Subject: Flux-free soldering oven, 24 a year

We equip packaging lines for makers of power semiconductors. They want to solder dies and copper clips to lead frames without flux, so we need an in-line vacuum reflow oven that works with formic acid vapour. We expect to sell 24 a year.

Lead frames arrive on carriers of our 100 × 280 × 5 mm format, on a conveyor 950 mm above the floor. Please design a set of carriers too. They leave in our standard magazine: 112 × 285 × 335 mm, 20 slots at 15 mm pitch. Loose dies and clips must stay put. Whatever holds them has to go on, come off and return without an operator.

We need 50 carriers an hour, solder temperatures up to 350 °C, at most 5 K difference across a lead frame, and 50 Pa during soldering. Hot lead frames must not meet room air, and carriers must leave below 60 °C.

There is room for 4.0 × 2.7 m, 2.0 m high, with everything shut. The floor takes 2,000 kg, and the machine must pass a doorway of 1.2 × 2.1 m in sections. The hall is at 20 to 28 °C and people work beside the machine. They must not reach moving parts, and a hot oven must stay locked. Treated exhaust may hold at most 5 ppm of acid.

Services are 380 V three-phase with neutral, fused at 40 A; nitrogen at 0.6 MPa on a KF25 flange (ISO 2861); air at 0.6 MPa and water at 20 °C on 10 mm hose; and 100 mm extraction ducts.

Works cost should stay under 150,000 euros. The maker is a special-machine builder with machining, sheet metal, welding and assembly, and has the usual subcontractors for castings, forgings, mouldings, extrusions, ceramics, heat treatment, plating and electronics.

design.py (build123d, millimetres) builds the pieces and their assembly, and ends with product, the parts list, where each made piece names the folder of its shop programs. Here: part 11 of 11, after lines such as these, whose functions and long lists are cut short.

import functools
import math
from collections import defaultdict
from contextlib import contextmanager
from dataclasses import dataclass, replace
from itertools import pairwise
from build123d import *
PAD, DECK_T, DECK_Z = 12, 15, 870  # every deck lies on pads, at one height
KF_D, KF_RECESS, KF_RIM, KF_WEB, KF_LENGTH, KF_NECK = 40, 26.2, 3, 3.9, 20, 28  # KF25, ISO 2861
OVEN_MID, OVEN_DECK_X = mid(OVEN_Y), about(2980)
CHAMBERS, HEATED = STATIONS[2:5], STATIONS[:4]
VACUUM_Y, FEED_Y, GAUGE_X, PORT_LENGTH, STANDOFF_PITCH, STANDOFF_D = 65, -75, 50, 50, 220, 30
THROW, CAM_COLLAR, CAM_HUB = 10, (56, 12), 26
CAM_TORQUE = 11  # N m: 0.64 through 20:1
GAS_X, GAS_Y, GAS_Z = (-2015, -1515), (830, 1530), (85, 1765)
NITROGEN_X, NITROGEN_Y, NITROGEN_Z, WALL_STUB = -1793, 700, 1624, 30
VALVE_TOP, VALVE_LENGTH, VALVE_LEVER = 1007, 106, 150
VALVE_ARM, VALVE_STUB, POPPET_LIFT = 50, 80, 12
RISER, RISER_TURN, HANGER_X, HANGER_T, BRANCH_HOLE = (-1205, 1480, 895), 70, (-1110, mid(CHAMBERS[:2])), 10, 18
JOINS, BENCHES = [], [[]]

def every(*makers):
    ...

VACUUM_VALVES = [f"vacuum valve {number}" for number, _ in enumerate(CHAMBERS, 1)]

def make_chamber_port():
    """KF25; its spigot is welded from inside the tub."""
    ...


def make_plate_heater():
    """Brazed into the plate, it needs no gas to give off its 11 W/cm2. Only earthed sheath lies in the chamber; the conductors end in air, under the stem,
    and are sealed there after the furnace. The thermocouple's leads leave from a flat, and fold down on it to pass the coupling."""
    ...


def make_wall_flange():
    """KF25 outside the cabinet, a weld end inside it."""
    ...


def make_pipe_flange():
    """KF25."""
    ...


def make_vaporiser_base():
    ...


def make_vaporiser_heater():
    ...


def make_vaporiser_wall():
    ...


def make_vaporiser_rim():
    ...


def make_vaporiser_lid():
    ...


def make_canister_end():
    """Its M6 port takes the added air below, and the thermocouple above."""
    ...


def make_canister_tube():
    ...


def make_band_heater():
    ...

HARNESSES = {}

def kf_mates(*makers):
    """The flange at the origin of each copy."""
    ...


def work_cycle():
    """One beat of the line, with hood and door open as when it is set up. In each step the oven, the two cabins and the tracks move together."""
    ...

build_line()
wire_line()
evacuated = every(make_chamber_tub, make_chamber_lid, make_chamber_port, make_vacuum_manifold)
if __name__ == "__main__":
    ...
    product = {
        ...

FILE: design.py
        # Supplies: mains 3 x 380 V + N + PE, 40 A, through the isolator to the backplate in the bridge; 220 V by breakers; 24 V 10 A from a rail supply.
        # Hot plates, vaporiser and catalyst: by the heat contactor and fused solid-state relays; a duplex type K thermocouple each, to regulator and cut-out.
        # Vacuum pump: by its motor starter. Eight servo motors: by the drive contactor and two drives, one cable each for power, brake and encoder.
        # Sensors, buttons and gas valves: 24 V, through the interface board to the PLC. Cylinders and cups: by two valve islands. The keyboard is wireless.
        # The sensors of the hand-overs go straight to the PLC. Both airflow switches and the duct's gas detector go to the safety relay; without air the acid valves shut.
        # Earth: backplate, bridge, both cabins, unloader, oven and gas cabinet each have a stud and a wire of their own. Hoods and doors carry nothing over 24 V.
        # Emergency stops and door interlocks: two channels to the safety relay, which drops both contactors, the robot and the air.
        "harnesses": [harness.entry() for harness in HARNESSES.values()],
        "order": BENCHES[0],
        "show": work_cycle(),
        "spec": {
            "size": [3620, 2370, 1790],
            "grams": 1_700_000,
            "mates": kf_mates(make_wall_flange, make_chamber_port, make_pipe_flange) + [["Flow controller-1", "MFC foot"], ["Monitor plate-1", "VESA 100"]],
            "work": [{"drive": "beam cam", "by": "motor", "out": "beam lift", "travel": 2 * THROW, "newtons": 320, "rated": 1000 * CAM_TORQUE}],  # beams and 8 kg of work
            "volts": 380,
            "watts": 18000,
            "range_c": [20, 400],
            "mbar": 0.5,
            "bar": 6,  # nitrogen and air
            "hot": {**dict.fromkeys(every(make_plate_heater), 450), **dict.fromkeys(every(make_vaporiser_heater, make_band_heater), 100)},
            "vacuum": evacuated,
            "wetted": evacuated + every(make_vaporiser_base, make_vaporiser_wall, make_vaporiser_rim, make_vaporiser_lid, make_canister_end, make_canister_tube),
            "meets": ["formic acid", "N2"],
            "flows": [
                {"of": "nitrogen", "bar": 6, "in": [NITROGEN_X, NITROGEN_Y, VALVE_TOP - VALVE_LENGTH + KF_RIM], "out": [NITROGEN_X, GAS_Y[0] + WALL_STUB, NITROGEN_Z],
                 "open": {"nitrogen valve": 0}, "shut": {"nitrogen valve": 90}, "bore": 16},
                *[{"of": "formic acid vapour", "bar": 1, "in": [x, OVEN_MID + VACUUM_Y, DECK_Z], "out": [*RISER[:2], RISER[2] - KF_RIM],
                   "open": {valve: POPPET_LIFT}, "shut": {valve: 0}, "bore": 10} for x, valve in zip(CHAMBERS, VACUUM_VALVES)],
            ],
            "loads": [{"in": name, "bar": 1} for name in evacuated] + [{"in": name, "bar": 2} for name in every(make_vaporiser_wall, make_vaporiser_lid)],
        },
    }
